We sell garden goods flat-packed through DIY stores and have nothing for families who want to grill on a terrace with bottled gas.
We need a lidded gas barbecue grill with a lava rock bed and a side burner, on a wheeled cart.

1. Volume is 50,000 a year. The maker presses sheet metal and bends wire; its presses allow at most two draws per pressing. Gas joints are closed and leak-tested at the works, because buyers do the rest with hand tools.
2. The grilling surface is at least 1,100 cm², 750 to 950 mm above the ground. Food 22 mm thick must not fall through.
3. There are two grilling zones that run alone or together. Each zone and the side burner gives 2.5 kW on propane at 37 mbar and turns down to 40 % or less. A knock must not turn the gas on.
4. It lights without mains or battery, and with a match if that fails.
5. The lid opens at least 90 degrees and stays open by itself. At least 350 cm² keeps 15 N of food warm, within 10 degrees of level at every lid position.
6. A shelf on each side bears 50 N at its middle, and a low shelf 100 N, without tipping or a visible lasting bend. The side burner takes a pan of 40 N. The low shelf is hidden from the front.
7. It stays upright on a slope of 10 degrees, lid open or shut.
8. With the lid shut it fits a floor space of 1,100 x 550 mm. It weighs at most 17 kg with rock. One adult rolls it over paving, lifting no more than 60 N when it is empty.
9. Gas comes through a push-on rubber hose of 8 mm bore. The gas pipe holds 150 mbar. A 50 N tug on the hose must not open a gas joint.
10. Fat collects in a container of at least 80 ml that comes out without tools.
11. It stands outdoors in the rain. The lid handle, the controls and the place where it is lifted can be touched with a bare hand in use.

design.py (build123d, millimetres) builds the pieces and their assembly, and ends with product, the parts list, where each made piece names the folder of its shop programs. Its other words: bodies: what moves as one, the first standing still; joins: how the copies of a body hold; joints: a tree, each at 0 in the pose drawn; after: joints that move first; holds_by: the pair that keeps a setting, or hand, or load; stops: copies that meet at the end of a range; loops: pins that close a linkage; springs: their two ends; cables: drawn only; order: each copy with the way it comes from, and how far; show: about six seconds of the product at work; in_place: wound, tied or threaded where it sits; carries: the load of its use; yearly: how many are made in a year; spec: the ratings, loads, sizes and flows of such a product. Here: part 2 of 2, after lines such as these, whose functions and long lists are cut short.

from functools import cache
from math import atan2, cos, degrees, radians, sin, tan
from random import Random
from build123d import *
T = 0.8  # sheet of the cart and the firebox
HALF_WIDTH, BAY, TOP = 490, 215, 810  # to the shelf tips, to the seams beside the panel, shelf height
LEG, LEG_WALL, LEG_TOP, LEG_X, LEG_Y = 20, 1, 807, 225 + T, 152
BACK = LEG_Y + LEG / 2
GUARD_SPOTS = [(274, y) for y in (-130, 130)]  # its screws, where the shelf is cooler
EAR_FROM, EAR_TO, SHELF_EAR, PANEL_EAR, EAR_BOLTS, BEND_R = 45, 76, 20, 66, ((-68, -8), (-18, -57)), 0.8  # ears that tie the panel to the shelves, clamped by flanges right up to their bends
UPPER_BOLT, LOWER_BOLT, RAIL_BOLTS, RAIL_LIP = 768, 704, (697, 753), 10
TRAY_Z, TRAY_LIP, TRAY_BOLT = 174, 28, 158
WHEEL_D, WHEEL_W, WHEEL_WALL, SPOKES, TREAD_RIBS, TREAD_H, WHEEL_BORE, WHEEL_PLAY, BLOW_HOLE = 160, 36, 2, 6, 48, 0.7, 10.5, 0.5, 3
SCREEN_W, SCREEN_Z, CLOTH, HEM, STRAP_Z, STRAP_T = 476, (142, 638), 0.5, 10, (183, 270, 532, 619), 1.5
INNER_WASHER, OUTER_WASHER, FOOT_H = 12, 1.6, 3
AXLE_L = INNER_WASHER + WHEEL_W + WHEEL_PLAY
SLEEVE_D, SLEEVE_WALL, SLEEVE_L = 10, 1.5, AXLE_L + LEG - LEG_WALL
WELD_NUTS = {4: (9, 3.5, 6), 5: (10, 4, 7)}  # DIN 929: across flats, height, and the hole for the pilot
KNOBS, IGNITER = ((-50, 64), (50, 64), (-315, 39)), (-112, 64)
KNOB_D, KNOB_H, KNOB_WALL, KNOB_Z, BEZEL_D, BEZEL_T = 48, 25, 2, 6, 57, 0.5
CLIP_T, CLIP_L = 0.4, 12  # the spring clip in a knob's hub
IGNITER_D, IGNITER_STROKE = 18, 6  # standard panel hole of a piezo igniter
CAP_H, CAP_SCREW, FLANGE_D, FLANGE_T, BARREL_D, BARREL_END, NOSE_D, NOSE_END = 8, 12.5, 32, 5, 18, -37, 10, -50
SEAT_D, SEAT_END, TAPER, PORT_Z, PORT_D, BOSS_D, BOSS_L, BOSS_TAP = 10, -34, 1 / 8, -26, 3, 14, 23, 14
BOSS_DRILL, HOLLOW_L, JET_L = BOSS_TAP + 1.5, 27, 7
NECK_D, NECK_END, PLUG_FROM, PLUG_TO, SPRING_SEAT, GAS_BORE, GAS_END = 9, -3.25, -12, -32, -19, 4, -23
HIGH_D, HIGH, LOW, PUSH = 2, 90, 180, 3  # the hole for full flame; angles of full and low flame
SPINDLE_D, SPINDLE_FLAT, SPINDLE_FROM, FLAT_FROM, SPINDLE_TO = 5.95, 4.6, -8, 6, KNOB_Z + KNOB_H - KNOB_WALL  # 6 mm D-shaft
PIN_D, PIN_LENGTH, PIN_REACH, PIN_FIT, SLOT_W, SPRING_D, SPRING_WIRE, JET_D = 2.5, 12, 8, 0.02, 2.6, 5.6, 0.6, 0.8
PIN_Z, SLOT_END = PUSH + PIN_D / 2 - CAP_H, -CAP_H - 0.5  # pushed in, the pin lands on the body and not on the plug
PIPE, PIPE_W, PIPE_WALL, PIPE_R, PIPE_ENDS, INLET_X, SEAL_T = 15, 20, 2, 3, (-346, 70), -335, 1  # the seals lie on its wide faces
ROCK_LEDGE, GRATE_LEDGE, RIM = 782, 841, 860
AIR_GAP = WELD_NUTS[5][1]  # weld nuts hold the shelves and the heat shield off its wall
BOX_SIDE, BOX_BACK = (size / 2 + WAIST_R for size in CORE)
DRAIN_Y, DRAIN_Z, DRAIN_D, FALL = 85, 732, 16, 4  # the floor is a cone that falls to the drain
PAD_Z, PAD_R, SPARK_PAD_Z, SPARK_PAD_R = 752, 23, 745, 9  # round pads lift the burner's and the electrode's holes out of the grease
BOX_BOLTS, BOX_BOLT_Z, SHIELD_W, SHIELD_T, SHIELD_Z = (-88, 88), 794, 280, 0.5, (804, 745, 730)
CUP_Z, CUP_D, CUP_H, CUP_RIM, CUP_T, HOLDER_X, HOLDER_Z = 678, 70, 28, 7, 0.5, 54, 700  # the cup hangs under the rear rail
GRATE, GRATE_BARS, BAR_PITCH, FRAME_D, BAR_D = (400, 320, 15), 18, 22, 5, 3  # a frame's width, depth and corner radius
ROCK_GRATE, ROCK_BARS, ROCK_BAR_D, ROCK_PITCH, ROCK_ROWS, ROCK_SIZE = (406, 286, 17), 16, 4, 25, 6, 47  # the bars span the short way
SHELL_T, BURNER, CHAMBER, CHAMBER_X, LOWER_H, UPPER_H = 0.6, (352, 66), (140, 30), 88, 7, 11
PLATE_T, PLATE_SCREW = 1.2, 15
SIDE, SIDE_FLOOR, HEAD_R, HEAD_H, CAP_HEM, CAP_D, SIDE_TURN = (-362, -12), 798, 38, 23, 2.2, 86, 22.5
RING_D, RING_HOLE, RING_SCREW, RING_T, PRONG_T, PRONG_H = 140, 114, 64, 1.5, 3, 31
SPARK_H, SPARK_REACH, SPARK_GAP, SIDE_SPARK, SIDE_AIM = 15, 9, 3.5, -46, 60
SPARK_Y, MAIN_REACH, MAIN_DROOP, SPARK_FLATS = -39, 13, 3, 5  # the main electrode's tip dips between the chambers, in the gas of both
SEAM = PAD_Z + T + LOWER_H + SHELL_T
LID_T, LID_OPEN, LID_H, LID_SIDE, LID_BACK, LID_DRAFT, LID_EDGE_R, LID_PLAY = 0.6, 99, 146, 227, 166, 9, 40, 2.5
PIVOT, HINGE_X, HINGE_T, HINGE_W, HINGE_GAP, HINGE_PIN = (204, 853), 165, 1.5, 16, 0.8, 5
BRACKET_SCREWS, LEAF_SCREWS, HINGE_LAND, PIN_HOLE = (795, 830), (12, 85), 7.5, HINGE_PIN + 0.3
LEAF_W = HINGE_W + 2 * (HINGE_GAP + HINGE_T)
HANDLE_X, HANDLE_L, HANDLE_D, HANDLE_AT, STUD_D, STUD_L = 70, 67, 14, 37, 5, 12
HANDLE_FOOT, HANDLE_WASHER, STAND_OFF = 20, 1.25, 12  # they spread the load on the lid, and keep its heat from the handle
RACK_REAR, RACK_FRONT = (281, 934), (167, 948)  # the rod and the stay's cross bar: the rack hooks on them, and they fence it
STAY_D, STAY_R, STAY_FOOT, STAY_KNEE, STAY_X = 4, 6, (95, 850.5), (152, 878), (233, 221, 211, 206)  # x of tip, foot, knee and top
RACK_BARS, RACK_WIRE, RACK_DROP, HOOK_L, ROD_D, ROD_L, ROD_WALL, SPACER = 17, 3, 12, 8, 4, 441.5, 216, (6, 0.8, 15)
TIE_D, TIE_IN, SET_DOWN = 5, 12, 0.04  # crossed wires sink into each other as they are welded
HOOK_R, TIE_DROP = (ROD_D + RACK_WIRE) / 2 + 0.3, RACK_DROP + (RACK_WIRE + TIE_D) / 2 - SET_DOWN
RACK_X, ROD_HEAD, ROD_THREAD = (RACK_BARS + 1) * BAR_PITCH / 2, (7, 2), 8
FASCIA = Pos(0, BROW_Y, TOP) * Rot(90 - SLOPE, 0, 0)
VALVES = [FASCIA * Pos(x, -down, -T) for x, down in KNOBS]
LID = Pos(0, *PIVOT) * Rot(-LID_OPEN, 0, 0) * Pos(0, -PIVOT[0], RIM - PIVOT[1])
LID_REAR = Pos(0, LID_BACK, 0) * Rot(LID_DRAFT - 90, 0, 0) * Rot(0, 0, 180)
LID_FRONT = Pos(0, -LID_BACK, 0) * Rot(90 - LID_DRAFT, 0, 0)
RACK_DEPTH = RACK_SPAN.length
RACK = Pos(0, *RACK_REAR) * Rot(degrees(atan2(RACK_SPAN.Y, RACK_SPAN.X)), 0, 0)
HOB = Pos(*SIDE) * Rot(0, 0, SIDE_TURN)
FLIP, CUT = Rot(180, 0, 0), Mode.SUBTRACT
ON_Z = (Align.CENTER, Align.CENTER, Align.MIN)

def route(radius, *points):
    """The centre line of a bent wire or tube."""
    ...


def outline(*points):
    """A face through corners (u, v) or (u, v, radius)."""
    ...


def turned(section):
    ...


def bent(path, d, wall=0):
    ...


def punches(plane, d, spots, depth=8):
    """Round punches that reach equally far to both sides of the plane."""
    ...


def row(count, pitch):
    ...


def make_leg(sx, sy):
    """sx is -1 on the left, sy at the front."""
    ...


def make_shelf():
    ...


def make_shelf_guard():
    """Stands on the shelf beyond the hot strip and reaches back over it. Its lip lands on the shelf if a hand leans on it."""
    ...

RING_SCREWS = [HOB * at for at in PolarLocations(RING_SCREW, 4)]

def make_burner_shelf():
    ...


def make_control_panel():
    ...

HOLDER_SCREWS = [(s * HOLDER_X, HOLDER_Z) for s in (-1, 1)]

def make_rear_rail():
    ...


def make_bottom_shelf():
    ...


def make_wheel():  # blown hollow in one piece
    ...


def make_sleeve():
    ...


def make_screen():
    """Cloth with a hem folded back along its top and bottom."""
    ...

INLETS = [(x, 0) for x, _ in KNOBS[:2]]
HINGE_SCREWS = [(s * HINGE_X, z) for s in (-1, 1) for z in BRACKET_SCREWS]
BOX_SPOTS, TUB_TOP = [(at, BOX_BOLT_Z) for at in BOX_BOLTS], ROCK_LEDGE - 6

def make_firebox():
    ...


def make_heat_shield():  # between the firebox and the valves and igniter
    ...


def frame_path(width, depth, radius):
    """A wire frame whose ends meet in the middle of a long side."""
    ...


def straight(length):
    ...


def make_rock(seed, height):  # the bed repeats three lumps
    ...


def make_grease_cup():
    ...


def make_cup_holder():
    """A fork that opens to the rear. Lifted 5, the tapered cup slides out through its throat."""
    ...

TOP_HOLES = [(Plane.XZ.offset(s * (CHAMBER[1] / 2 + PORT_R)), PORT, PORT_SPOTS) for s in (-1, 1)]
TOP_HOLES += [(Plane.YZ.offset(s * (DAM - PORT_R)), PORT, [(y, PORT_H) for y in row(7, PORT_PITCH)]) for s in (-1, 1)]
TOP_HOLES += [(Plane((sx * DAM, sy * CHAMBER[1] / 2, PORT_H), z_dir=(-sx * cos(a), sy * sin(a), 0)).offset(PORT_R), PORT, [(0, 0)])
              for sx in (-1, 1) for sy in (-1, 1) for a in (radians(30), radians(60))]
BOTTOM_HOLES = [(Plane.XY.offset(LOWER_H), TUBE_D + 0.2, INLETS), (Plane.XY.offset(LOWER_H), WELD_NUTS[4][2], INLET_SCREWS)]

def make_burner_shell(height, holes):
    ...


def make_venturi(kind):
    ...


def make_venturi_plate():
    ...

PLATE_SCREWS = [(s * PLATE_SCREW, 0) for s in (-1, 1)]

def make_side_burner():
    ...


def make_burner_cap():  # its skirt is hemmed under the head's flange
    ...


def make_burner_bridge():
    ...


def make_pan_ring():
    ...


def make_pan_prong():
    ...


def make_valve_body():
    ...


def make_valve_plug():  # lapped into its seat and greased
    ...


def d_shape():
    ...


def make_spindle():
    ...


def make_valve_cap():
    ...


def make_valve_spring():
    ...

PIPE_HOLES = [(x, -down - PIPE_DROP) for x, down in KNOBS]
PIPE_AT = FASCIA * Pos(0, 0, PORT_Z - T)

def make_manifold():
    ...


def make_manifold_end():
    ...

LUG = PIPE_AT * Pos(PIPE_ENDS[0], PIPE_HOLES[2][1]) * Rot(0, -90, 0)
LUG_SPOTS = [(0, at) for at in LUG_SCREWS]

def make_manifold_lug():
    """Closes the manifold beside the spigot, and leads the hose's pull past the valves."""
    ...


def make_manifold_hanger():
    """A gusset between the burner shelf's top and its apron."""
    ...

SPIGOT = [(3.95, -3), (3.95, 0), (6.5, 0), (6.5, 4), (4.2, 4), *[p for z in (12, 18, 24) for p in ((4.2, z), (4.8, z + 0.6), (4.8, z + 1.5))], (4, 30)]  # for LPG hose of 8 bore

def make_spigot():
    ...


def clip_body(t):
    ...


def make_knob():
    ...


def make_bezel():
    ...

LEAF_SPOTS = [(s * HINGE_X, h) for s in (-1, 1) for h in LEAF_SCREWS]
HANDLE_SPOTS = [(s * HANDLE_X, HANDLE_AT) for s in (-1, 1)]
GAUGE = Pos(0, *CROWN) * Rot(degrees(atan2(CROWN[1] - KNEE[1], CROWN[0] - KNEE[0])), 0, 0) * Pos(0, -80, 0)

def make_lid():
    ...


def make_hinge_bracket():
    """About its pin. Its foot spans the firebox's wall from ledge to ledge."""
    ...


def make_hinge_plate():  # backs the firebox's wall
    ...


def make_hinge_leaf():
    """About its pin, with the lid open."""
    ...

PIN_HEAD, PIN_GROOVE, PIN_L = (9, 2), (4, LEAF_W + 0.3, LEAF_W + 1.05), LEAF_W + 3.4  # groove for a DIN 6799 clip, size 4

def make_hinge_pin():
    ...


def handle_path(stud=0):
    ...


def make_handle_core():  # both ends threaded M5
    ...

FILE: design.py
def handle_form():
    with BuildPart() as handle:
        add(bent(handle_path(-STAND_OFF - 3), HANDLE_D))
        with Locations([(s * HANDLE_X, STAND_OFF) for s in (-1, 1)]):
            add(turned(outline((0, 0), (STUD_D / 2, 0), (HANDLE_FOOT / 2, 0.2), (HANDLE_FOOT / 2, 2.5, 1), (HANDLE_D / 2 - 0.5, 6), (0, 6))), rotation=(-90, 0, 0))
        with Locations(Pos(0, HANDLE_L) * Rot(0, 90, 0)):
            ridges = [p for z in row(5, 9) for p in ((8, z - 4.5), (8.8, z - 3, 1), (8.8, z + 3, 1))]
            add(turned(outline((0, -24), (6, -24), *ridges, (8, 22.5), (6, 24), (0, 24))))
    return handle.part


def make_handle():
    return handle_form() - make_handle_core()


def rack_side_path():
    """A hook at each end, open downward."""
    hook = [(HOOK_R, -HOOK_L), (HOOK_R, HOOK_R), (-HOOK_R, HOOK_R), (-HOOK_R, -RACK_DROP)]
    return route(HOOK_R, *[(0, y, z) for y, z in hook], *[(0, -RACK_DEPTH - y, z) for y, z in hook[::-1]])


def stay_path():
    """A hoop with cranked legs, whose feet spring into the firebox's walls."""
    leg = list(zip(STAY_X, (STAY_FOOT, STAY_FOOT, STAY_KNEE, RACK_FRONT)))
    return route(STAY_R, *[(-x, *spot) for x, spot in leg], *[(x, *spot) for x, spot in leg[::-1]])


WIRES = {"grate frame": (frame_path(*GRATE), FRAME_D), "grate tie": (straight(GRATE[0] - FRAME_D), FRAME_D), "grate bar": (straight(GRATE[1] + FRAME_D), BAR_D),
         "rock frame": (frame_path(*ROCK_GRATE), ROCK_BAR_D), "rock bar": (straight(ROCK_GRATE[1] + 3), ROCK_BAR_D), "rack tie": (straight(2 * RACK_X + 2 * RACK_WIRE), TIE_D),
         "rack side": (rack_side_path(), RACK_WIRE), "rack bar": (straight(RACK_DEPTH - 2 * ROD_D), RACK_WIRE), "rack stay": (stay_path(), STAY_D)}


def make_wire(name):
    return bent(*WIRES[name])


def make_rack_rod():
    with BuildPart() as rod:
        Cylinder(ROD_D / 2, ROD_L, align=ON_Z)
        Cylinder(ROD_HEAD[0] / 2, ROD_HEAD[1], align=ON_Z)
    return rod.part


# ---- Bought parts

def tube(outside, inside, length):
    with BuildPart() as part:
        Cylinder(outside / 2, length, align=ON_Z)
        Hole(inside / 2)
    return part.part


def hexagon(flats, height, bore=0):
    with BuildPart() as part:
        with BuildSketch():
            RegularPolygon(flats / 2, 6, major_radius=False)
        extrude(amount=height)
        if bore:
            Hole(bore / 2)
    return part.part


def weld_nut(d):
    flats, height, hole = WELD_NUTS[d]
    with BuildPart() as nut:
        add(hexagon(flats, height))
        Cylinder(hole / 2 - 0.1, 0.55, rotation=(180, 0, 0), align=ON_Z)
        Cylinder(d / 2, 3 * height, mode=CUT)
    return nut.part


def make_flange_nut():  # drawn without its serrations
    with BuildPart() as nut:
        add(hexagon(8, 5))
        Cylinder(5.9, 1, align=ON_Z)
        Hole(2.5)
    return nut.part


def screw(d, length, head, height):
    with BuildPart() as part:
        add(turned(outline((0, -length), (d / 2, -length), (d / 2, 0), (head / 2, 0), (head / 2, height, height / 2), (0, height))))
        with Locations((0, 0, height)):
            for angle in (0, 90):
                Box(head / 2, d / 5, height, rotation=(0, 0, angle), mode=CUT)
    return part.part


def bolt(d, length, flats, height):
    with BuildPart() as part:
        add(hexagon(flats, height))
        Cylinder(d / 2, length, rotation=(180, 0, 0), align=ON_Z)
    return part.part


def make_flange_screw():
    with BuildPart() as part:
        add(bolt(5, 10, 8, 5.4))
        Cylinder(5.9, 1, align=ON_Z)
    return part.part


def make_hollow_screw():
    with BuildPart() as part:
        add(bolt(8, HOLLOW_L, 13, 5))
        add(punches(Plane.XY.offset(-HOLLOW_L), 4, [(0, 0)], 2 * (HOLLOW_L - 6)) + punches(Plane.YZ, 4, [(0, -SEAL_T - PIPE / 2)], 10), mode=CUT)
    return part.part


def make_jet():
    with BuildPart() as jet:
        add(bolt(6, JET_L, 8, 5))
        Hole(JET_D / 2)
        add(punches(Plane.XY.offset(-JET_L), 3, [(0, 0)], 2 * JET_L + 7), mode=CUT)
    return jet.part


def make_wing_nut():
    with BuildPart() as nut:
        Cone(5, 4, 6.5, align=ON_Z)
        extrude(Plane.XZ * outline((-3, 2.3), (3, 2.3), (12.5, 11.5), (8.5, 13), (3, 6.5), (-3, 6.5), (-8.5, 13), (-12.5, 11.5)), 1, both=True)
        Hole(2.5)
    return nut.part


def make_cap_nut():
    with BuildPart() as nut:
        add(hexagon(7, 3.2))
        add(turned(outline((0, 3.2), (3.3, 3.2), (3.3, 8, 3), (0, 8))))
        Cylinder(2, 4.8, align=ON_Z, mode=CUT)
    return nut.part


def make_clip():
    with BuildPart() as clip:
        add(tube(9, 4, 0.7))
        Box(5, 3.4, 2, align=(Align.MIN, Align.CENTER, Align.CENTER), mode=CUT)
    return clip.part


def make_knob_clip():
    with BuildPart() as clip:
        add(clip_body(CLIP_T))
        extrude(d_shape(), KNOB_H, mode=CUT)
    return clip.part


IGNITER_PINS = [(4, 2, -52), (-4, 2, -52), (0, -4, -52)]  # two spark outlets and the earth


def make_igniter():
    with BuildPart() as igniter:
        add(turned(outline((0, -44), (7, -44), (8, -14), (9, -14), (9, 0), (12, 0), (11.5, 4, 1), (8.1, 4), (8.1, -IGNITER_STROKE - 4), (0, -IGNITER_STROKE - 4))))
        with Locations(IGNITER_PINS):
            Cylinder(1.2, 8, align=ON_Z)
    return igniter.part


TAG_T, TAG_END = 0.5, (0, 8, 6)


def make_earth_tag():
    with BuildPart() as tag:
        with BuildSketch():
            Circle(4)
            Rectangle(3, 10, align=(Align.CENTER, Align.MIN))
            Circle(2.15, mode=CUT)
        extrude(amount=TAG_T)
        with Locations(TAG_END[:2]):
            Cylinder(1.4, TAG_END[2], align=ON_Z)
    return tag.part


def make_electrode(height, reach, droop=0):
    with BuildPart() as electrode:
        add(turned(outline((0, -18), (1.2, -18), (1.2, -13), (2.3, -13), (2.3, -7), (3, -7), (3, 0), (4.5, 0), (4.5, 2), (2.8, 2), (2.8, height + droop - 4), (0, height + droop - 4))))
        with GridLocations(0, SPARK_FLATS + 1, 1, 2):
            Box(6, 1, 7, align=(Align.CENTER, Align.CENTER, Align.MAX), mode=CUT)
        add(bent(route(2.5, (0, 0, height - 5), (0, 0, height + droop), (reach, 0, height)), 2))
    return electrode.part


def make_thermometer():
    return turned(outline((0, -26), (2, -26, 1), (2, -9), (3, -9), (3, 0), (6, 0), (6, 2), (24, 2), (24, 11, 3), (20, 11), (20, 10), (0, 10)))


def make_foot():  # its three barbed fins are 19 across when free, and drawn as they sit
    bore = LEG - 2 * LEG_WALL
    with BuildPart() as foot:
        for z, height, size, r in ((0, FOOT_H, LEG, 2), (FOOT_H, 12, bore - 3, 1), *[(FOOT_H + z, 1.2, bore + 0.08, LEG_WALL + 0.04) for z in (2, 6, 10)]):
            with BuildSketch(Plane.XY.offset(z)):
                RectangleRounded(size, size, r)
            extrude(amount=height)
    return foot.part


def make_strap():  # closed behind the leg
    with BuildPart() as strap:
        with BuildSketch():
            RectangleRounded(LEG + 2 * STRAP_T, LEG + 2 * STRAP_T, 2 + STRAP_T)
            RectangleRounded(LEG, LEG, 2, mode=CUT)
        extrude(amount=8, both=True)
    return strap.part


# ---- Where the copies stand. The z axis of each place is the way that the copy comes from.

def facing(x, y, z, way):
    return Location(Plane((x, y, z), z_dir=way))


def behind(places, grip):
    return [at * Pos(0, 0, -grip) * FLIP for at in places]


def leg_screws(y, *heights):
    return [facing(s * (LEG_X - LEG / 2 + LEG_WALL), y, z, (s, 0, 0)) for s in (-1, 1) for z in heights]

AT = {"Tray screw": leg_screws(-LEG_Y, TRAY_BOLT) + leg_screws(LEG_Y, TRAY_BOLT),
      "Panel screw": leg_screws(-LEG_Y, UPPER_BOLT),
      "Ear screw": [FASCIA * facing(s * (BAY + T), *spot, (s, 0, 0)) for s in (-1, 1) for spot in EAR_BOLTS],
      "Shelf screw": leg_screws(-LEG_Y, LOWER_BOLT) + leg_screws(LEG_Y, LOWER_BOLT, UPPER_BOLT),
      "Rail screw": [facing(s * LEG_X, BACK - LEG_WALL, z, (0, -1, 0)) for s in (-1, 1) for z in RAIL_BOLTS],
      "Firebox screw": [facing(s * (BAY + T), y, z, (s, 0, 0)) for s in (-1, 1) for y, z in BOX_SPOTS],
      "Shield screw": [facing(x, -BOX_BACK - AIR_GAP - SHIELD_T, z, (0, -1, 0)) for x, z in BOX_SPOTS],
      "Holder screw": [facing(x, BACK + 2 * T, z, (0, 1, 0)) for x, z in HOLDER_SCREWS],
      "Lug screw": [LUG * Pos(*spot, PIPE_WALL + PLATE_T) for spot in LUG_SPOTS],
      "Guard screw": [Pos(s * x, y, TOP + T) for s in (-1, 1) for x, y in GUARD_SPOTS],
      "Ring screw": [Pos(0, 0, TOP + RING_T) * at for at in RING_SCREWS],
      "Bracket screw": [facing(x, BOX_BACK - T - PLATE_T, z, (0, -1, 0)) for x, z in HINGE_SCREWS],
      "Leaf screw": behind([LID * LID_REAR * Pos(spot) for spot in LEAF_SPOTS], LID_T)}
GRIPS = {"Tray": LEG_WALL + T, "Panel": LEG_WALL + 2 * T, "Shelf": LEG_WALL + T, "Rail": LEG_WALL + 2 * T, "Ear": 2 * T, "Guard": 2 * T, "Holder": T + PLATE_T, "Bracket": PLATE_T + T + HINGE_T, "Leaf": LID_T + HINGE_T}
AT["Firebox nut"] = [at * Pos(0, 0, -AIR_GAP - t) for name, t in (("Firebox screw", T), ("Shield screw", SHIELD_T)) for at in AT[name]]
AT |= {f"{name} nut": behind(AT[f"{name} screw"], grip) for name, grip in GRIPS.items()}
AT["Ring nut"] = [behind([at], RING_T + T * (2 - k % 2))[0] for k, at in enumerate(AT["Ring screw"])]

AXLES = [Pos(-LEG_X, s * BACK, WHEEL_D / 2) * Rot(-90 * s, 0, 0) for s in (-1, 1)]
PORTS_DOWN = [at * Pos(0, -BOSS_L, PORT_Z) * Rot(90, 0, 0) for at in VALVES]
PLATES = [Pos(x, y, PAD_Z) * FLIP for x, y in INLETS] + [HOB * Pos(0, 0, SIDE_FLOOR - T) * FLIP]
BUTTON = FASCIA * Pos(IGNITER[0], -IGNITER[1], 0)
PINS = [Pos(s * (HINGE_X + LEAF_W / 2 + 0.15), *PIVOT) * Rot(0, -90 * s, 0) for s in (-1, 1)]
ROD = Pos(ROD_L / 2 - 1.4, *RACK_REAR) * Rot(0, -90, 0)
for name, z in {"Inner washer": 0, "Sleeve": AXLE_L - SLEEVE_L, "Outer washer": AXLE_L, "Axle bolt": AXLE_L + OUTER_WASHER}.items():
    AT[name] = [at * Pos(0, 0, z) for at in AXLES]

for name, z in {"Valve body": 0, "Valve plug": 0, "Valve spring": SPRING_SEAT, "Spindle": 0, "Valve cap": 0, "Bezel": T, "Knob": KNOB_Z, "Knob clip": KNOB_Z}.items():
    AT[name] = [at * Pos(0, 0, z) for at in VALVES]
AT |= {"Axle nut": behind(AXLES, LEG),
       "Wheel": [at * Pos(0, 0, (INNER_WASHER + AXLE_L) / 2) for at in AXLES],
       "Shelf guard": [Pos(0, 0, TOP) * Rot(0, 0, angle) for angle in (0, 180)],
       "Spindle pin": [at * Pos(0, PIN_REACH - PIN_LENGTH, PIN_Z) * Rot(-90, 0, 0) for at in VALVES],
       "Cap screw": behind([at * Pos(s * CAP_SCREW, 0) for at in VALVES for s in (-1, 1)], CAP_H + FLANGE_T),
       "Bezel screw": [at * Pos(0, s * CAP_SCREW, T + BEZEL_T) for at in VALVES for s in (-1, 1)],
       "Jet seal": behind(VALVES, -NOSE_END),
       "Jet": behind(VALVES, SEAL_T - NOSE_END),
       "Valve seal": PORTS_DOWN,
       "Screw seal": [at * Pos(0, 0, SEAL_T + PIPE) for at in PORTS_DOWN],
       "Hollow screw": [at * Pos(0, 0, 2 * SEAL_T + PIPE) for at in PORTS_DOWN],
       "Manifold end": [PIPE_AT * Pos(PIPE_ENDS[1], PIPE_HOLES[0][1]) * Rot(0, 90, 0)],
       "Manifold lug": [LUG],
       "Spigot": behind([PIPE_AT * Pos(INLET_X, PIPE_HOLES[2][1])], PIPE_W / 2),
       "Igniter nut": behind([BUTTON], T),
       "Venturi plate": PLATES,
       "Venturi screw": [at * Pos(x, y, PLATE_T) for at in PLATES for x, y in PLATE_SCREWS],
       "Main electrode": [Pos(0, SPARK_Y, SPARK_PAD_Z + T) * Rot(0, 0, 90)],
       "Electrode": [HOB * Pos(SIDE_SPARK, 0, SIDE_FLOOR) * Rot(0, 0, SIDE_AIM)],
       "Pan prong": [Pos(*SIDE, TOP + RING_T) * Rot(0, 0, angle) * Rot(90, 0, 0) for angle in range(45, 360, 90)],
       "Hinge plate": [Pos(x, BOX_BACK - T, sum(BRACKET_SCREWS) / 2) * Rot(90, 0, 0) for x in (-HINGE_X, HINGE_X)],
       "Hinge pin": PINS,
       "Hinge clip": [at * Pos(0, 0, PIN_GROOVE[1] + 0.025) for at in PINS],
       "Handle washer": behind([LID * LID_FRONT * Pos(spot) for spot in HANDLE_SPOTS], LID_T),
       "Handle stand-off": [LID * LID_FRONT * Pos(spot) for spot in HANDLE_SPOTS],
       "Thermometer": [LID * GAUGE],
       "Thermometer nut": behind([LID * GAUGE], LID_T),
       "Rack spacer": [facing(s * (RACK_X + RACK_WIRE / 2 + 0.3), *RACK_REAR, (s, 0, 0)) for s in (-1, 1)],
       "Rod nut": [ROD * Pos(0, 0, ROD_L - 4.8)]}
AT["Wing nut"] = [at * Pos(0, 0, HANDLE_WASHER) for at in AT["Handle washer"]]
AT["Venturi nut"] = behind(AT["Venturi screw"], PLATE_T + T + SHELL_T)
EARTHED = (0, 5)  # a screw of each burner has the igniter's earth under its head
AT["Earth tag"] = [AT["Venturi screw"][k] for k in EARTHED]
AT["Venturi screw"] = [at * Pos(0, 0, TAG_T * (k in EARTHED)) for k, at in enumerate(AT["Venturi screw"])]
ELECTRODES = AT["Main electrode"] + AT["Electrode"]
AT["Electrode nut"] = behind(ELECTRODES, T)
ROCK_Z = ROCK_LEDGE + T + 2 * ROCK_BAR_D - SET_DOWN
BED = [(x, y, 2 * j + 1 + k % 2) for k, y in enumerate(row(ROCK_ROWS, ROCK_SIZE + 0.5)) for j, x in enumerate(row(ROCK_BARS // 2 - k % 2, 2 * ROCK_PITCH))]
Random(1).shuffle(BED)
ROCKS = {"Small lava rock": BED[0::3], "Medium lava rock": BED[1::3], "Large lava rock": BED[2::3]}
AT |= {name: [Pos(x, y, ROCK_Z) * Rot(0, 0, 90 * k) for k, (x, y, _) in enumerate(spots)] for name, spots in ROCKS.items()}


def placed(name, piece):
    return [at * piece for at in AT[name]]


if __name__ == "__main__":
    m5x10, m5x8, m4x8, m5_nut, m4_nut = screw(5, 10, 9.5, 3.7), bolt(5, 8, 8, 3.5), screw(4, 8, 8, 3.1), make_flange_nut(), hexagon(7, 3.2, 4)
    seal, thin_nut = tube(13, 8.7, SEAL_T), hexagon(10, 3, 6)
    foot, strap, main_venturi = make_foot(), make_strap(), make_venturi("main")
    rock_bar, grate_bar, rack_side, rack_bar, rack_tie = map(make_wire, ("rock bar", "grate bar", "rack side", "rack bar", "rack tie"))
    bracket, leaf = make_hinge_bracket(), make_hinge_leaf()
    handle_at = LID * LID_FRONT * Pos(0, HANDLE_AT) * Rot(90, 0, 0)
    assembly = Compound(children=[
        make_bottom_shelf(),  # Bottom shelf-1
        Pos(-LEG_X, -LEG_Y) * make_leg(-1, -1),  # Front left leg-1
        Pos(-LEG_X, LEG_Y) * make_leg(-1, 1),  # Rear left leg-1
        Pos(LEG_X, -LEG_Y) * make_leg(1, -1),  # Front right leg-1
        Pos(LEG_X, LEG_Y) * make_leg(1, 1),  # Rear right leg-1
        *[Pos(LEG_X, y) * foot for y in (-LEG_Y, LEG_Y)],  # Foot
        *placed("Wheel", make_wheel()),  # Wheel
        *placed("Sleeve", make_sleeve()),  # Sleeve
        *placed("Inner washer", tube(20, 10.5, INNER_WASHER)),  # Inner washer
        *placed("Outer washer", tube(18, 6.4, OUTER_WASHER)),  # Outer washer
        *placed("Axle bolt", bolt(6, 80, 10, 4)),  # Axle bolt
        *placed("Axle nut", hexagon(10, 7, 6)),  # Axle nut
        make_shelf(),  # Side shelf-1
        make_burner_shelf(),  # Burner shelf-1
        FASCIA * make_control_panel(),  # Control panel-1
        make_rear_rail(),  # Rear rail-1
        *placed("Shelf guard", make_shelf_guard()),  # Shelf guard
        Pos(0, -BACK - STRAP_T + CLOTH) * make_screen(),  # Screen-1
        *[Pos(x, -LEG_Y, z) * strap for x in (-LEG_X, LEG_X) for z in STRAP_Z],  # Strap
        PIPE_AT * make_manifold(),  # Manifold-1
        *placed("Manifold end", make_manifold_end()),  # Manifold end
        *placed("Manifold lug", make_manifold_lug()),  # Manifold lug
        make_manifold_hanger(),  # Manifold hanger-1
        *placed("Lug screw", m4x8),  # Lug screw
        *placed("Spigot", make_spigot()),  # Spigot
        *placed("Valve body", make_valve_body()),  # Valve body
        *placed("Valve plug", make_valve_plug()),  # Valve plug
        *placed("Valve spring", make_valve_spring()),  # Valve spring
        *placed("Spindle", make_spindle()),  # Spindle
        *placed("Spindle pin", turned(outline((0, 0), (PIN_D / 2, 0), (PIN_D / 2, PIN_LENGTH), (0, PIN_LENGTH)))),  # Spindle pin
        *placed("Valve cap", make_valve_cap()),  # Valve cap
        *placed("Cap screw", screw(3, 12, 5.6, 2.4)),  # Cap screw
        *placed("Jet seal", tube(10, 6.2, SEAL_T)),  # Jet seal
        *placed("Jet", make_jet()),  # Jet
        *placed("Valve seal", seal),  # Valve seal
        *placed("Screw seal", seal),  # Screw seal
        *placed("Hollow screw", make_hollow_screw()),  # Hollow screw
        *placed("Bezel", make_bezel()),  # Bezel
        *placed("Bezel screw", screw(3, 8, 5.6, 2.4)),  # Bezel screw
        *placed("Knob", make_knob()),  # Knob
        *placed("Knob clip", make_knob_clip()),  # Knob clip
        BUTTON * make_igniter(),  # Igniter-1
        BUTTON * turned(outline((0, -4), (8, -4), (8, 11, 2), (0, 11))),  # Igniter button-1
        *placed("Igniter nut", hexagon(22, 4, IGNITER_D)),  # Igniter nut
        make_firebox(),  # Firebox-1
        make_heat_shield(),  # Heat shield-1
        Pos(0, 0, SEAM) * FLIP * make_burner_shell(LOWER_H, BOTTOM_HOLES),  # Burner bottom-1
        Pos(0, 0, SEAM) * make_burner_shell(UPPER_H, TOP_HOLES),  # Burner top-1
        *[Pos(x - INLETS[0][0], 0) * main_venturi for x, _ in INLETS],  # Main venturi
        make_venturi("side"),  # Side venturi-1
        *placed("Venturi plate", make_venturi_plate()),  # Venturi plate
        *placed("Venturi screw", m4x8),  # Venturi screw
        *placed("Venturi nut", weld_nut(4)),  # Venturi nut
        *placed("Earth tag", make_earth_tag()),  # Earth tag
        *placed("Main electrode", make_electrode(SEAM + SHELL_T + SPARK_GAP + 1 - SPARK_PAD_Z - T, MAIN_REACH, MAIN_DROOP)),  # Main electrode
        *placed("Electrode", make_electrode(SPARK_H, SPARK_REACH)),  # Electrode
        *placed("Electrode nut", thin_nut),  # Electrode nut
        HOB * make_burner_bridge(),  # Burner bridge-1
        HOB * Pos(0, 0, SIDE_FLOOR) * make_side_burner(),  # Side burner-1
        Pos(*SIDE, SIDE_FLOOR + HEAD_H) * make_burner_cap(),  # Burner cap-1
        HOB * Pos(0, 0, TOP) * make_pan_ring(),  # Pan ring-1
        *placed("Pan prong", make_pan_prong()),  # Pan prong
        make_cup_holder(),  # Cup holder-1
        Pos(0, DRAIN_Y, CUP_Z) * make_grease_cup(),  # Grease cup-1
        Pos(0, 0, ROCK_LEDGE + T + ROCK_BAR_D / 2) * make_wire("rock frame"),  # Rock grate frame-1
        *[Pos(x, 0, ROCK_Z - ROCK_BAR_D / 2) * Rot(0, 0, 90) * rock_bar for x in row(ROCK_BARS, ROCK_PITCH)],  # Rock grate bar
        *placed("Small lava rock", make_rock(1, 30)),  # Small lava rock
        *placed("Medium lava rock", make_rock(2, 38)),  # Medium lava rock
        *placed("Large lava rock", make_rock(3, 46)),  # Large lava rock
        Pos(0, 0, GRATE_LEDGE + T + FRAME_D / 2) * make_wire("grate frame"),  # Grate frame-1
        Pos(0, 0, GRATE_LEDGE + T + FRAME_D / 2) * make_wire("grate tie"),  # Grate tie-1
        *[Pos(x, 0, GRATE_LEDGE + T + FRAME_D + BAR_D / 2 - SET_DOWN) * Rot(0, 0, 90) * grate_bar for x in row(GRATE_BARS, BAR_PITCH)],  # Grate bar
        *[Pos(x, *PIVOT) * bracket for x in (-HINGE_X, HINGE_X)],  # Hinge bracket
        *[Pos(x, *PIVOT) * leaf for x in (-HINGE_X, HINGE_X)],  # Hinge leaf
        *placed("Hinge plate", make_hinge_plate()),  # Hinge plate
        *placed("Hinge pin", make_hinge_pin()),  # Hinge pin
        *placed("Hinge clip", make_clip()),  # Hinge clip
        LID * make_lid(),  # Lid-1
        handle_at * make_handle(),  # Handle-1
        handle_at * make_handle_core(),  # Handle core-1
        *placed("Handle stand-off", tube(HANDLE_FOOT, 5.5, STAND_OFF)),  # Handle stand-off
        *placed("Handle washer", tube(HANDLE_FOOT, 5.3, HANDLE_WASHER)),  # Handle washer
        *placed("Wing nut", make_wing_nut()),  # Wing nut
        *placed("Thermometer", make_thermometer()),  # Thermometer
        *placed("Thermometer nut", thin_nut),  # Thermometer nut
        ROD * make_rack_rod(),  # Rack rod-1
        *placed("Rod nut", make_cap_nut()),  # Rod nut
        *placed("Rack spacer", tube(SPACER[0], SPACER[0] - 2 * SPACER[1], SPACER[2])),  # Rack spacer
        *[RACK * Pos(x, 0) * rack_side for x in (-RACK_X, RACK_X)],  # Rack side
        *[RACK * Pos(x, -RACK_DEPTH / 2, -RACK_DROP) * Rot(0, 0, 90) * rack_bar for x in row(RACK_BARS, BAR_PITCH)],  # Rack bar
        *[RACK * Pos(0, y, -TIE_DROP) * rack_tie for y in (-TIE_IN, TIE_IN - RACK_DEPTH)],  # Rack tie
        make_wire("rack stay"),  # Rack stay-1
        *placed("Tray screw", m5x10),  # Tray screw
        *placed("Tray nut", m5_nut),  # Tray nut
        *placed("Panel screw", m5x10),  # Panel screw
        *placed("Panel nut", m5_nut),  # Panel nut
        *placed("Ear screw", make_flange_screw()),  # Ear screw
        *placed("Ear nut", m5_nut),  # Ear nut
        *placed("Shelf screw", m5x10),  # Shelf screw
        *placed("Shelf nut", m5_nut),  # Shelf nut
        *placed("Rail screw", m5x10),  # Rail screw
        *placed("Rail nut", m5_nut),  # Rail nut
        *placed("Firebox screw", m5x8),  # Firebox screw
        *placed("Shield screw", m5x8),  # Shield screw
        *placed("Firebox nut", weld_nut(5)),  # Firebox nut
        *placed("Holder screw", m4x8),  # Holder screw
        *placed("Holder nut", m4_nut),  # Holder nut
        *placed("Guard screw", m4x8),  # Guard screw
        *placed("Guard nut", m4_nut),  # Guard nut
        *placed("Ring screw", m4x8),  # Ring screw
        *placed("Ring nut", m4_nut),  # Ring nut

        *placed("Bracket screw", m4x8),  # Bracket screw
        *placed("Bracket nut", m4_nut),  # Bracket nut
        *placed("Leaf screw", m4x8),  # Leaf screw
        *placed("Leaf nut", m4_nut),  # Leaf nut
    ])


def n(name, *numbers):
    """Names of copies: those numbered, or all that have a place in AT."""
    return [f"{name}-{k}" for k in numbers or range(1, len(AT[name]) + 1)]


def way(at, axis=(0, 0, 1)):
    return [round(v, 5) for v in (at * Pos(axis)).position - at.position]


def put(copies, direction=(0, 0, 1), travel=40):
    return {"put": copies, "from": list(direction), "travel": travel}


def fit(name, *numbers, travel=35, then=()):
    """Steps that bring copies in along their own axes; those that come the same way go together. then is the rest of their way out."""
    steps = {}
    for copy in n(name, *numbers):
        steps.setdefault(tuple(way(AT[name][int(copy.split("-")[1]) - 1])), []).append(copy)
    return [{"put": copies, "path": [list(Vector(axis) * travel), *then]} if then else put(copies, axis, travel) for axis, copies in steps.items()]


def fasten(name, travel=12, nut_travel=12, then=()):
    return fit(f"{name} screw", travel=travel) + fit(f"{name} nut", travel=nut_travel, then=then)


def group(name, *steps):
    return {"group": name, "steps": list(steps)}


def made(material, finish, *names, **more):
    return {name: {"folder": name.lower().replace(" ", "_"), "material": material, "finish": finish, **more} for name in names}


def bought(what, *names, **more):
    return {name: {"bought": what, **more} for name in names}


def thread(male, d, pitch, start, end):
    return {"male": male, "d": d, "pitch": pitch, "from": list(start), "to": list(end)}


def lead(pin, via, end, direction):
    return {"d": 2, "finish": "white rubber", "through": [["cart", list((BUTTON * Pos(pin)).position), list(IN)], *[["cart", *step] for step in via], ["cart", list(end.position), list(direction)]]}


SPARK_WAYS = [([-80, -100, 698], [1, 1, 0]), ([-25, -55, 700], [2, 1, 0])], [([-215, -70, 684], [-1, 0, 0]), ([-370, -50, 706], [-3, 1, 2])]
EARTH_WAYS = [([-92, -70, 712], [1, 4, 0])], [([-215, -60, 684], [-1, 0, 0]), ([-320, -20, 730], [-2, 1, 3])]
OUT, UP, DOWN = Vector(way(FASCIA)), (0, 0, 1), (0, 0, -1)
IN, OFF_JET, BELOW = -OUT, list(-16 * OUT), [[0, 0, -160]]
GREY, BLACK, ENAMEL, ZINC = "#45484b paint", "#2c2f34 paint", "#17181a paint", "zinc steel"
A2 = {"material": "stainless steel 304", "finish": "stainless steel"}
SPARK = {"material": "ceramic", "finish": "white ceramic", "grams": 4, "threads": [thread(True, 6, 1, (0, 0, 0), (0, 0, -7))]}
COOKING_BARS, BED_BARS, WARMING_BARS = n("Grate bar", *range(1, GRATE_BARS + 1)), n("Rock grate bar", *range(1, ROCK_BARS + 1)), n("Rack bar", *range(1, RACK_BARS + 1))
STRAPS, V = n("Strap", *range(1, 2 * len(STRAP_Z) + 1)), (1, 2, 3)
LEFT_LEGS, RIGHT_LEGS = ([f"Front {side} leg-1", f"Rear {side} leg-1"] for side in ("left", "right"))
RACK_OFF = [way(RACK, (0, 0, TIE_DROP + 9)), way(RACK, (0, -170, 0))]
NAMES = {1: "left", 2: "right", 3: "side"}

product = {
    "name": "Two-burner lava rock gas barbecue with side burner",
    "yearly": 50000,
    "pieces": {
        **made("steel DC01", GREY, "Side shelf", "Burner shelf", "Bottom shelf", "Rear rail", "Shelf guard", "Manifold hanger"),
        **made("mild steel S235", GREY, "Front left leg", "Rear left leg", "Front right leg", "Rear right leg"),
        **made("steel DC01", "#d9dadc paint", "Control panel"),
        **made("steel DC01", BLACK, "Firebox", "Lid", "Hinge plate"),
        **made("steel DC01", ENAMEL, "Pan ring", "Pan prong"),
        **made("mild steel S235", ENAMEL, "Grate frame", "Grate tie", "Grate bar", "Rock grate frame", "Rock grate bar", "Rack side", "Rack bar", "Rack tie"),
        **made("stainless steel 304", "stainless steel", "Burner top", "Burner bottom", "Side burner", "Burner bridge", "Handle core", "Rack spacer"),
        **made("stainless steel 304", "stainless steel", "Burner cap", set=True),
        **made("stainless steel 304", "stainless steel", "Rack rod", threads=[thread(True, 4, 0.7, (0, 0, ROD_L), (0, 0, ROD_L - ROD_THREAD))]),

        **made("steel DC01", ZINC, "Hinge bracket", "Hinge leaf", "Venturi plate"),
        **made("mild steel S235", ZINC, "Main venturi", "Side venturi", "Sleeve"),
        **made("cold-heading steel C10C", ZINC, "Hinge pin"),
        **made("mild steel S235", BLACK, "Manifold", "Manifold end"),
        **made("mild steel S235", BLACK, "Manifold lug", threads=[thread(False, 4, 0.7, (*spot, 0), (*spot, PIPE_WALL)) for spot in LUG_SPOTS]),
        **made("mild steel S235", BLACK, "Rack stay", flexible=True),  # hard-drawn wire
        **made("galvanised steel DX51D", ZINC, "Grease cup", "Cup holder", "Heat shield"),
        **made("steel DC01", "chrome", "Bezel"),
        **made("brass CW617N", "brass", "Valve body"),
        **made("brass C360", "brass", "Valve plug", "Spindle", "Spigot"),
        **made("zinc", "zinc", "Valve cap"),
        **made("spring steel", "steel", "Valve spring"),
        **made("PP", "#303234 plastic", "Wheel"),
        **made("PA6-GF30", "black plastic", "Knob"),
        **made("bakelite", "black plastic", "Handle"),
        **made("fabric", "#27292c fabric", "Screen"),
        **bought("barbed tube insert 20 x 20, for walls of 0.8 to 2", "Foot", material="LDPE", finish="#303234 plastic"),
        **bought("hook-and-loop strap 16 x 110", "Strap", material="fabric", finish="#27292c fabric", grams=1),
        **bought("lava rock 30 to 50", *ROCKS, material="stone", finish="#9a5540 stone", grams=36),
        **bought("piezo igniter M18x1.5, 14 kV, two outlets", "Igniter", material="PA6", finish="black plastic", grams=25, threads=[thread(True, 18, 1.5, (0, 0, 0), (0, 0, -14))]),
        **bought("piezo igniter M18x1.5, 14 kV, two outlets", "Igniter button", material="PA6", finish="#a3281e plastic", grams=3),
        **bought("panel nut M18x1.5", "Igniter nut", material="steel", finish=ZINC, threads=[thread(False, 18, 1.5, (0, 0, 0), (0, 0, 4))]),
        **bought("ceramic spark electrode M6 with flats, tip 15 high", "Electrode", **SPARK), **bought("ceramic spark electrode M6 with flats, tip 20 high", "Main electrode", **SPARK),
        **bought("heat-insulating ceramic spacer 5.5 x 20 x 12", "Handle stand-off", material="ceramic", finish="#2c2f34 ceramic", grams=7),
        **bought("ring terminal M4, angled, uninsulated", "Earth tag", material="brass", finish="steel"),
        **bought("bimetal lid thermometer 48, to 350 C, M6 stem", "Thermometer", material="stainless steel 304", finish="stainless steel", grams=30, threads=[thread(True, 6, 1, (0, 0, 0), (0, 0, -9))]),
        **bought("LPG jet M6x0.75, bore 0.8", "Jet", material="brass", finish="brass", threads=[thread(True, 6, 0.75, (0, 0, 0), (0, 0, -JET_L))]),
        **bought("copper sealing ring DIN 7603 A6x10", "Jet seal", material="copper", finish="copper"),
        **bought("hollow screw M8x1x27", "Hollow screw", material="brass", finish="brass", threads=[thread(True, 8, 1, (0, 0, -13), (0, 0, -HOLLOW_L))]),  # tightened to 4 Nm
        **bought("bonded seal 8.7 x 13 x 1, FKM lip", "Valve seal", "Screw seal", material="steel", finish=ZINC),  # the lip, squeezed a quarter, is drawn as part of its ring
        **bought("barbed spring clip for knobs on 6 mm D-shafts", "Knob clip", material="spring steel", finish="blackened steel"),  # drawn without its barbs and tongue
        **bought("ISO7045 M5x10", "Tray screw", "Panel screw", "Shelf screw", "Rail screw"),
        **bought("hexagon flange screw DIN 6921 M5x10", "Ear screw", material="steel", finish=ZINC, threads=[thread(True, 5, 0.8, (0, 0, 0), (0, 0, -10))]),
        **bought("serrated flange nut DIN 6923 M5", "Tray nut", "Panel nut", "Ear nut", "Shelf nut", "Rail nut", material="steel", finish=ZINC, threads=[thread(False, 5, 0.8, (0, 0, 0), (0, 0, 5))]),
        **bought("ISO7045 M3x12", "Cap screw"), **bought("ISO7045 M3x8", "Bezel screw"), **bought("ISO7045 M4x8", "Lug screw", "Holder screw", "Guard screw"), **bought("ISO4032 M4", "Holder nut", "Guard nut"),
        **bought("ISO4017 M6x80", "Axle bolt"), **bought("ISO7040 M6", "Axle nut"), **bought("nylon spacer washer 10.5 x 20 x 12", "Inner washer", material="PA6", finish="black plastic"),
        **bought("large washer ISO 7093 M6", "Outer washer", material="steel", finish=ZINC),
        # Stainless where it is hot or over the food
        **bought("ISO4017 M5x8", "Firebox screw", "Shield screw", **A2),
        **bought("ISO7045 M4x8", "Ring screw", "Bracket screw", "Leaf screw", "Venturi screw", **A2), **bought("ISO4032 M4", "Ring nut", "Bracket nut", "Leaf nut", **A2),
        **{name: {"bought": f"weld nut DIN 929 M{d}", **A2, "threads": [thread(False, d, pitch, (0, 0, -0.55), (0, 0, WELD_NUTS[d][1]))]} for name, d, pitch in (("Venturi nut", 4, 0.7), ("Firebox nut", 5, 0.8))},
        **bought("ISO4035 M6", "Electrode nut", "Thermometer nut", **A2), **bought("DIN315 M5", "Wing nut", **A2), **bought("mudguard washer 5.3 x 20", "Handle washer", **A2),
        **bought("DIN1587 M4", "Rod nut", **A2),  # run home on the rod's end, which locks it and leaves the rod free
        **bought("DIN6799 4", "Hinge clip"), **bought("hardened dowel pin ISO 8734 2.5x12", "Spindle pin", material="stainless steel 420", finish="steel")},
    "bodies": {
        "cart": ["Bottom shelf-1"],
        "lid": ["Lid-1", "Handle-1", "Handle core-1", "Thermometer-1", "Thermometer nut-1", "Rack rod-1", "Rod nut-1", *n("Hinge leaf", 1, 2), *n("Leaf screw"), *n("Leaf nut"), *n("Handle washer"), *n("Wing nut"), *n("Handle stand-off"), *n("Rack spacer")],
        "rack": n("Rack side", 1, 2) + n("Rack tie", 1, 2) + WARMING_BARS,
        "stay": ["Rack stay-1"], "front wheel": ["Wheel-1"], "rear wheel": ["Wheel-2"], "button": ["Igniter button-1"],
        **{f"{NAMES[k]} plug": [f"Valve plug-{k}", f"Valve spring-{k}"] for k in V},
        **{f"{NAMES[k]} knob": [f"Spindle-{k}", f"Spindle pin-{k}", f"Knob-{k}", f"Knob clip-{k}"] for k in V}},
    "joins": [
        # Wires are resistance welded where they cross. Each frame is also butt welded to itself, which no join can name
        *[[wire, bar, "weld"] for bar in COOKING_BARS for wire in ("Grate frame-1", "Grate tie-1")],
        *[[bar, "Rock grate frame-1", "weld"] for bar in BED_BARS],
        *[[tie, bar, "weld"] for bar in WARMING_BARS + n("Rack side", 1, 2) for tie in n("Rack tie", 1, 2)],
        ["Burner top-1", "Burner bottom-1", "weld"],  # seam weld round both chambers
        *[[nut, "Burner bottom-1" if k < 4 else "Side burner-1", "weld"] for k, nut in enumerate(n("Venturi nut"))],  # projection welds
        *[[nut, "Firebox-1", "weld"] for nut in n("Firebox nut")],  # projection welds
        ["Manifold hanger-1", "Burner shelf-1", "weld"],  # spot welds
        *[[prong, "Pan ring-1", "weld"] for prong in n("Pan prong")],  # projection welds
        *[[end, "Manifold-1", "weld"] for end in ("Manifold end-1", "Manifold lug-1")],  # TIG
        *[[pipe, plate, "weld"] for pipe, plate in zip(n("Main venturi", 1, 2) + ["Side venturi-1"], n("Venturi plate"))],  # TIG
        ["Spigot-1", "Manifold-1", "solder"],  # silver braze by torch
        ["Burner cap-1", "Side burner-1", "crimp"],
        ["Handle-1", "Handle core-1", "overmould"],
        *[[foot, leg, "press"] for foot, leg in zip(n("Foot", 1, 2), RIGHT_LEGS)],
        *[[f"{a}-{k}", f"{b}-{k}", how] for k in V for a, b, how in (("Spindle pin", "Spindle", "press"), ("Knob clip", "Knob", "press"), ("Knob clip", "Spindle", "clamp"))],
        *[[strap, "Screen-1", "sew"] for strap in STRAPS],  # the hems are sewn too
        *[[strap, "Front left leg-1" if k < len(STRAP_Z) else "Front right leg-1", "tie"] for k, strap in enumerate(STRAPS)],  # closed by hook and loop
        ["Grate frame-1", "Firebox-1", "rests"], ["Rock grate frame-1", "Firebox-1", "rests"], ["Grease cup-1", "Cup holder-1", "rests"],
        *[[rock, f"Rock grate bar-{bar + k}", "rests"] for name, spots in ROCKS.items() for rock, (_, _, bar) in zip(n(name), spots) for k in (0, 1)]],
    "joints": [
        {"name": "lid", "type": "hinge", "on": "cart", "moves": "lid", "at": [0, *PIVOT], "axis": [1, 0, 0], "range": [0, LID_OPEN]},  # open at 0; its weight keeps it on either stop
        # The rack's weight keeps its open hooks on rod and stay. Their loop with the lid lets rack and stay swing 95 and 90 degrees, not all round
        {"name": "rack", "type": "hinge", "on": "lid", "moves": "rack", "at": [0, *RACK_REAR], "axis": [1, 0, 0]},
        {"name": "stay", "type": "hinge", "on": "cart", "moves": "stay", "at": [0, *STAY_FOOT], "axis": [1, 0, 0]},
        *[{"name": name, "type": "hinge", "on": "cart", "moves": name, "at": list(at.position), "axis": [0, 1, 0]} for name, at in zip(("front wheel", "rear wheel"), AT["Wheel"])],
        {"name": "igniter", "type": "slide", "on": "cart", "moves": "button", "at": list(BUTTON.position), "axis": list(IN), "range": [0, IGNITER_STROKE]},
        # The full push is needed only to leave off; while the gas is on, the knob rests 0.5 short of it
        *[{"name": f"{NAMES[k]} valve", "type": "hinge", "on": "cart", "moves": f"{NAMES[k]} plug", "at": list((at * Pos(0, 0, PORT_Z)).position), "axis": list(OUT), "range": [0, LOW],
           "after": {f"{NAMES[k]} push": PUSH}, "holds_by": [f"Valve plug-{k}", f"Valve body-{k}"]} for k, at in zip(V, VALVES)],
        *[{"name": f"{NAMES[k]} push", "type": "slide", "on": f"{NAMES[k]} plug", "moves": f"{NAMES[k]} knob", "at": list(at.position), "axis": list(IN), "range": [0, PUSH]} for k, at in zip(V, VALVES)]],
    "stops": [
        {"joint": "lid", "at": 0, "between": ["Hinge leaf-1", "Hinge bracket-1"]}, {"joint": "lid", "at": LID_OPEN, "between": ["Lid-1", "Firebox-1"]},
        *[{"joint": f"{NAMES[k]} {move}", "at": at, "between": [f"Spindle pin-{k}", f"Valve {other}-{k}"]}
          for k in V for move, at, other in (("valve", 0, "cap"), ("valve", LOW, "cap"), ("push", 0, "cap"), ("push", PUSH, "body"))]],
    "loops": [{"between": ["rack", "stay"], "at": [0, *RACK_FRONT], "axis": [1, 0, 0]}],
    "springs": [{"copy": f"Valve spring-{k}", "from": [f"{NAMES[k]} plug", list((at * Pos(0, 0, SPRING_SEAT)).position)], "to": [f"{NAMES[k]} knob", list((at * Pos(0, 0, SPINDLE_FROM)).position)]} for k, at in zip(V, VALVES)],
    "cables": [  # glass-braided silicone leads on push-on terminals: spark to each electrode, and earth from each burner
        *[lead(pin, via, at * Pos(0, 0, -18), UP) for pin, via, at in zip(IGNITER_PINS, SPARK_WAYS, ELECTRODES)],
        *[lead(IGNITER_PINS[2], via, at * Pos(TAG_END), UP) for via, at in zip(EARTH_WAYS, AT["Earth tag"])]],
    "order": [
        put(["Bottom shelf-1"]),
        group("right legs", put(RIGHT_LEGS), put(n("Foot", 1, 2), DOWN)),
        put(["@right legs"], (1, 0, 0)), put(LEFT_LEGS, (-1, 0, 0)), *fasten("Tray", 35),
        *fit("Sleeve", travel=45), *fit("Inner washer", travel=60), *fit("Wheel", travel=50), *fit("Outer washer"), *fit("Axle bolt", travel=90), *fit("Axle nut"),
        group("manifold", put(["Manifold-1"]), *fit("Manifold end"), *fit("Manifold lug"), *fit("Spigot")),
        # Panel and burner shelf are bolted together first; the gas joints are closed last, with the valves in place, and leak tested
        group("fascia",
              put(["Burner shelf-1"]), put(["Manifold hanger-1"], (0, 0.5, -0.866)), put(["Control panel-1"], (1, 0, 0)), *fit("Ear screw", 1, 2, travel=20), *fit("Ear nut", 1, 2),
              *[step for k in V for step in (
                  group(f"valve {k}", put([f"Valve body-{k}"]), *fit("Jet seal", k), *fit("Jet", k), *fit("Valve plug", k), *fit("Valve spring", k),
                        group(f"spindle {k}", put([f"Spindle-{k}"]), *fit("Spindle pin", k)), put([f"@spindle {k}"], OUT),
                        *fit("Valve cap", k, travel=45), *fit("Cap screw", 2 * k - 1, 2 * k)),
                  put([f"@valve {k}"], IN))],
              *fit("Bezel"), *fit("Bezel screw"), *fit("Valve seal"), put(["@manifold"], way(FASCIA, (0, -1, 0)), 70), *fit("Screw seal"), *fit("Hollow screw"), *fit("Lug screw"),
              *[step for k in V for step in (group(f"knob {k}", put([f"Knob-{k}"]), put([f"Knob clip-{k}"], IN)), put([f"@knob {k}"], OUT))],
              put(["Igniter-1", "Igniter button-1"], OUT, 70), *fit("Igniter nut", travel=60)),
        put(["@fascia"], UP, 150), put(["Side shelf-1"], UP, 150), put(["Rear rail-1"], (0, 1, 0)),
        *fasten("Panel", 35, then=BELOW), *fasten("Shelf", 35, then=BELOW), *fit("Ear screw", 3, 4, travel=20), *fit("Ear nut", 3, 4, travel=12, then=BELOW),
        *fit("Rail screw", travel=50, then=BELOW), *fit("Rail nut"),
        *fit("Shelf guard"), *fasten("Guard"),
        put(["Cup holder-1"], DOWN), *fasten("Holder"), {"put": ["Grease cup-1"], "path": [[0, 0, 5], [0, 140, 0]]},
        *[group(f"venturi {k}", put([pipe]), put([f"Venturi plate-{k}"])) for k, pipe in zip(V, n("Main venturi", 1, 2) + ["Side venturi-1"])],
        group("firebox", put(["Firebox-1"]), *fit("Firebox nut"),
              group("main burner", put(["Burner bottom-1"]), *fit("Venturi nut", 1, 2, 3, 4), put(["Burner top-1"])), put(["@main burner"], UP, 130), put(["Heat shield-1"], (0, -1, 0)), *fit("Shield screw"),
              put(["@venturi 1"], DOWN), put(["@venturi 2"], DOWN), *fit("Earth tag", 1, travel=20), *fit("Venturi screw", 1, 2, 3, 4), *fit("Main electrode", travel=140), *fit("Electrode nut", 1),
              put(n("Hinge bracket", 1, 2), (0, 1, 0)), *fit("Hinge plate"), *fasten("Bracket", nut_travel=100)),
        {"put": ["@firebox"], "path": [OFF_JET, [0, 7, 0], [0, 0, 170]]}, *fit("Firebox screw", travel=12),
        group("side burner", put(["Burner bridge-1"]), *fit("Electrode"), *fit("Electrode nut", 2),
              group("head", put(["Side burner-1"]), *fit("Venturi nut", 5, 6), put(["Burner cap-1"])), put(["@head"]), put(["@venturi 3"], DOWN), *fit("Earth tag", 2, travel=20), *fit("Venturi screw", 5, 6)),
        {"put": ["@side burner"], "path": [OFF_JET, [0, -12, -21], [0, 50, 0], *BELOW]},
        group("pan support", put(["Pan ring-1"]), put(n("Pan prong"))), put(["@pan support"]), *fasten("Ring", nut_travel=40, then=[[40, 0, 0], *BELOW]),
        group("lid", put(["Lid-1"]), put(n("Hinge leaf", 1, 2), DOWN), *fasten("Leaf"),
              group("handle", put(["Handle core-1"]), put(["Handle-1"]), put(n("Handle stand-off"), way(LID * LID_FRONT, DOWN))), put(["@handle"], way(LID * LID_FRONT)), *fit("Handle washer"), *fit("Wing nut"), *fit("Thermometer"), *fit("Thermometer nut"),
              put(n("Rack spacer"), (0, -1, 0), 80), put(["Rack rod-1"], (1, 0, 0), ROD_L), *fit("Rod nut")),
        put(["@lid"], UP, 60), *[put([pin], way(at, DOWN)) for pin, at in zip(n("Hinge pin"), PINS)], *[put([clip], way(at, (-1, 0, 0)), 15) for clip, at in zip(n("Hinge clip"), PINS)],
        group("rock grate", put(["Rock grate frame-1"]), put(BED_BARS)), put(["@rock grate"], UP, 100),
        put([rock for name in ROCKS for rock in n(name)], UP, 70),
        group("cooking grate", put(["Grate frame-1"]), put(["Grate tie-1"]), put(COOKING_BARS)), {"put": ["@cooking grate"], "path": [[0, 0, 25], [0, -340, 0]]},
        put(["Rack stay-1"], UP, 110), group("rack", put(n("Rack tie", 1, 2)), put(WARMING_BARS + n("Rack side", 1, 2))), {"put": ["@rack"], "path": RACK_OFF},
        {"put": ["Screen-1"], "path": [[0, -5, 0], [0, 0, 25], [0, -60, 0]]}, {"put": STRAPS, "in_place": "tied"}],
    "show": [
        {"move": {"left push": PUSH, "side push": PUSH}, "seconds": 0.3}, {"move": {"left valve": HIGH, "side valve": HIGH}, "seconds": 0.7},
        {"move": {"igniter": IGNITER_STROKE}, "seconds": 0.3}, {"move": {"igniter": 0, "right push": PUSH}, "seconds": 0.3},
        {"move": {"right valve": HIGH}, "seconds": 0.6},
        {"move": {"lid": LID_OPEN}, "seconds": 1.4}, {"move": {"left valve": LOW, "right valve": LOW}, "seconds": 0.5}, {"move": {"lid": 0}, "seconds": 1.4},
        {"move": {"left valve": 0, "right valve": 0, "side valve": 0}, "seconds": 0.8},
        {"move": {"left push": 0, "right push": 0, "side push": 0}, "seconds": 0.3}],
    "carries": [{"on": on, "newtons": newtons} for on, newtons in (
        (["Side shelf-1"], 50), (["Burner shelf-1"], 50), (["Bottom shelf-1"], 100), (n("Pan prong"), 40), (COOKING_BARS, 50), (WARMING_BARS, 15))],
    "spec": {
        "size": [2 * HALF_WIDTH, None, None], "grams": 13750,
        "hot": {"Burner top-1": 500, "Burner bottom-1": 350, "Burner cap-1": 400, "Side burner-1": 300, "Burner bridge-1": 180, "Burner shelf-1": 150, "Side shelf-1": 150,  # the shelves beside the firebox; 60 at 50 from it
                "Firebox-1": 350, "Lid-1": 220, **dict.fromkeys(BED_BARS, 650), **dict.fromkeys(COOKING_BARS, 350)},
        "flows": [{"of": "propane", "bar": 0.037, "in": list((AT["Spigot"][0] * Pos(0, 0, SPIGOT[-1][1] - 5)).position), "out": list((jet * Pos(0, 0, 1)).position),
                   "open": {f"{NAMES[k]} push": PUSH, f"{NAMES[k]} valve": HIGH}, "shut": {f"{NAMES[k]} valve": 0}, "bore": JET_D} for k, jet in zip(V, AT["Jet"])],
        "loads": [{"in": "Manifold-1", "bar": 0.15}]},
}
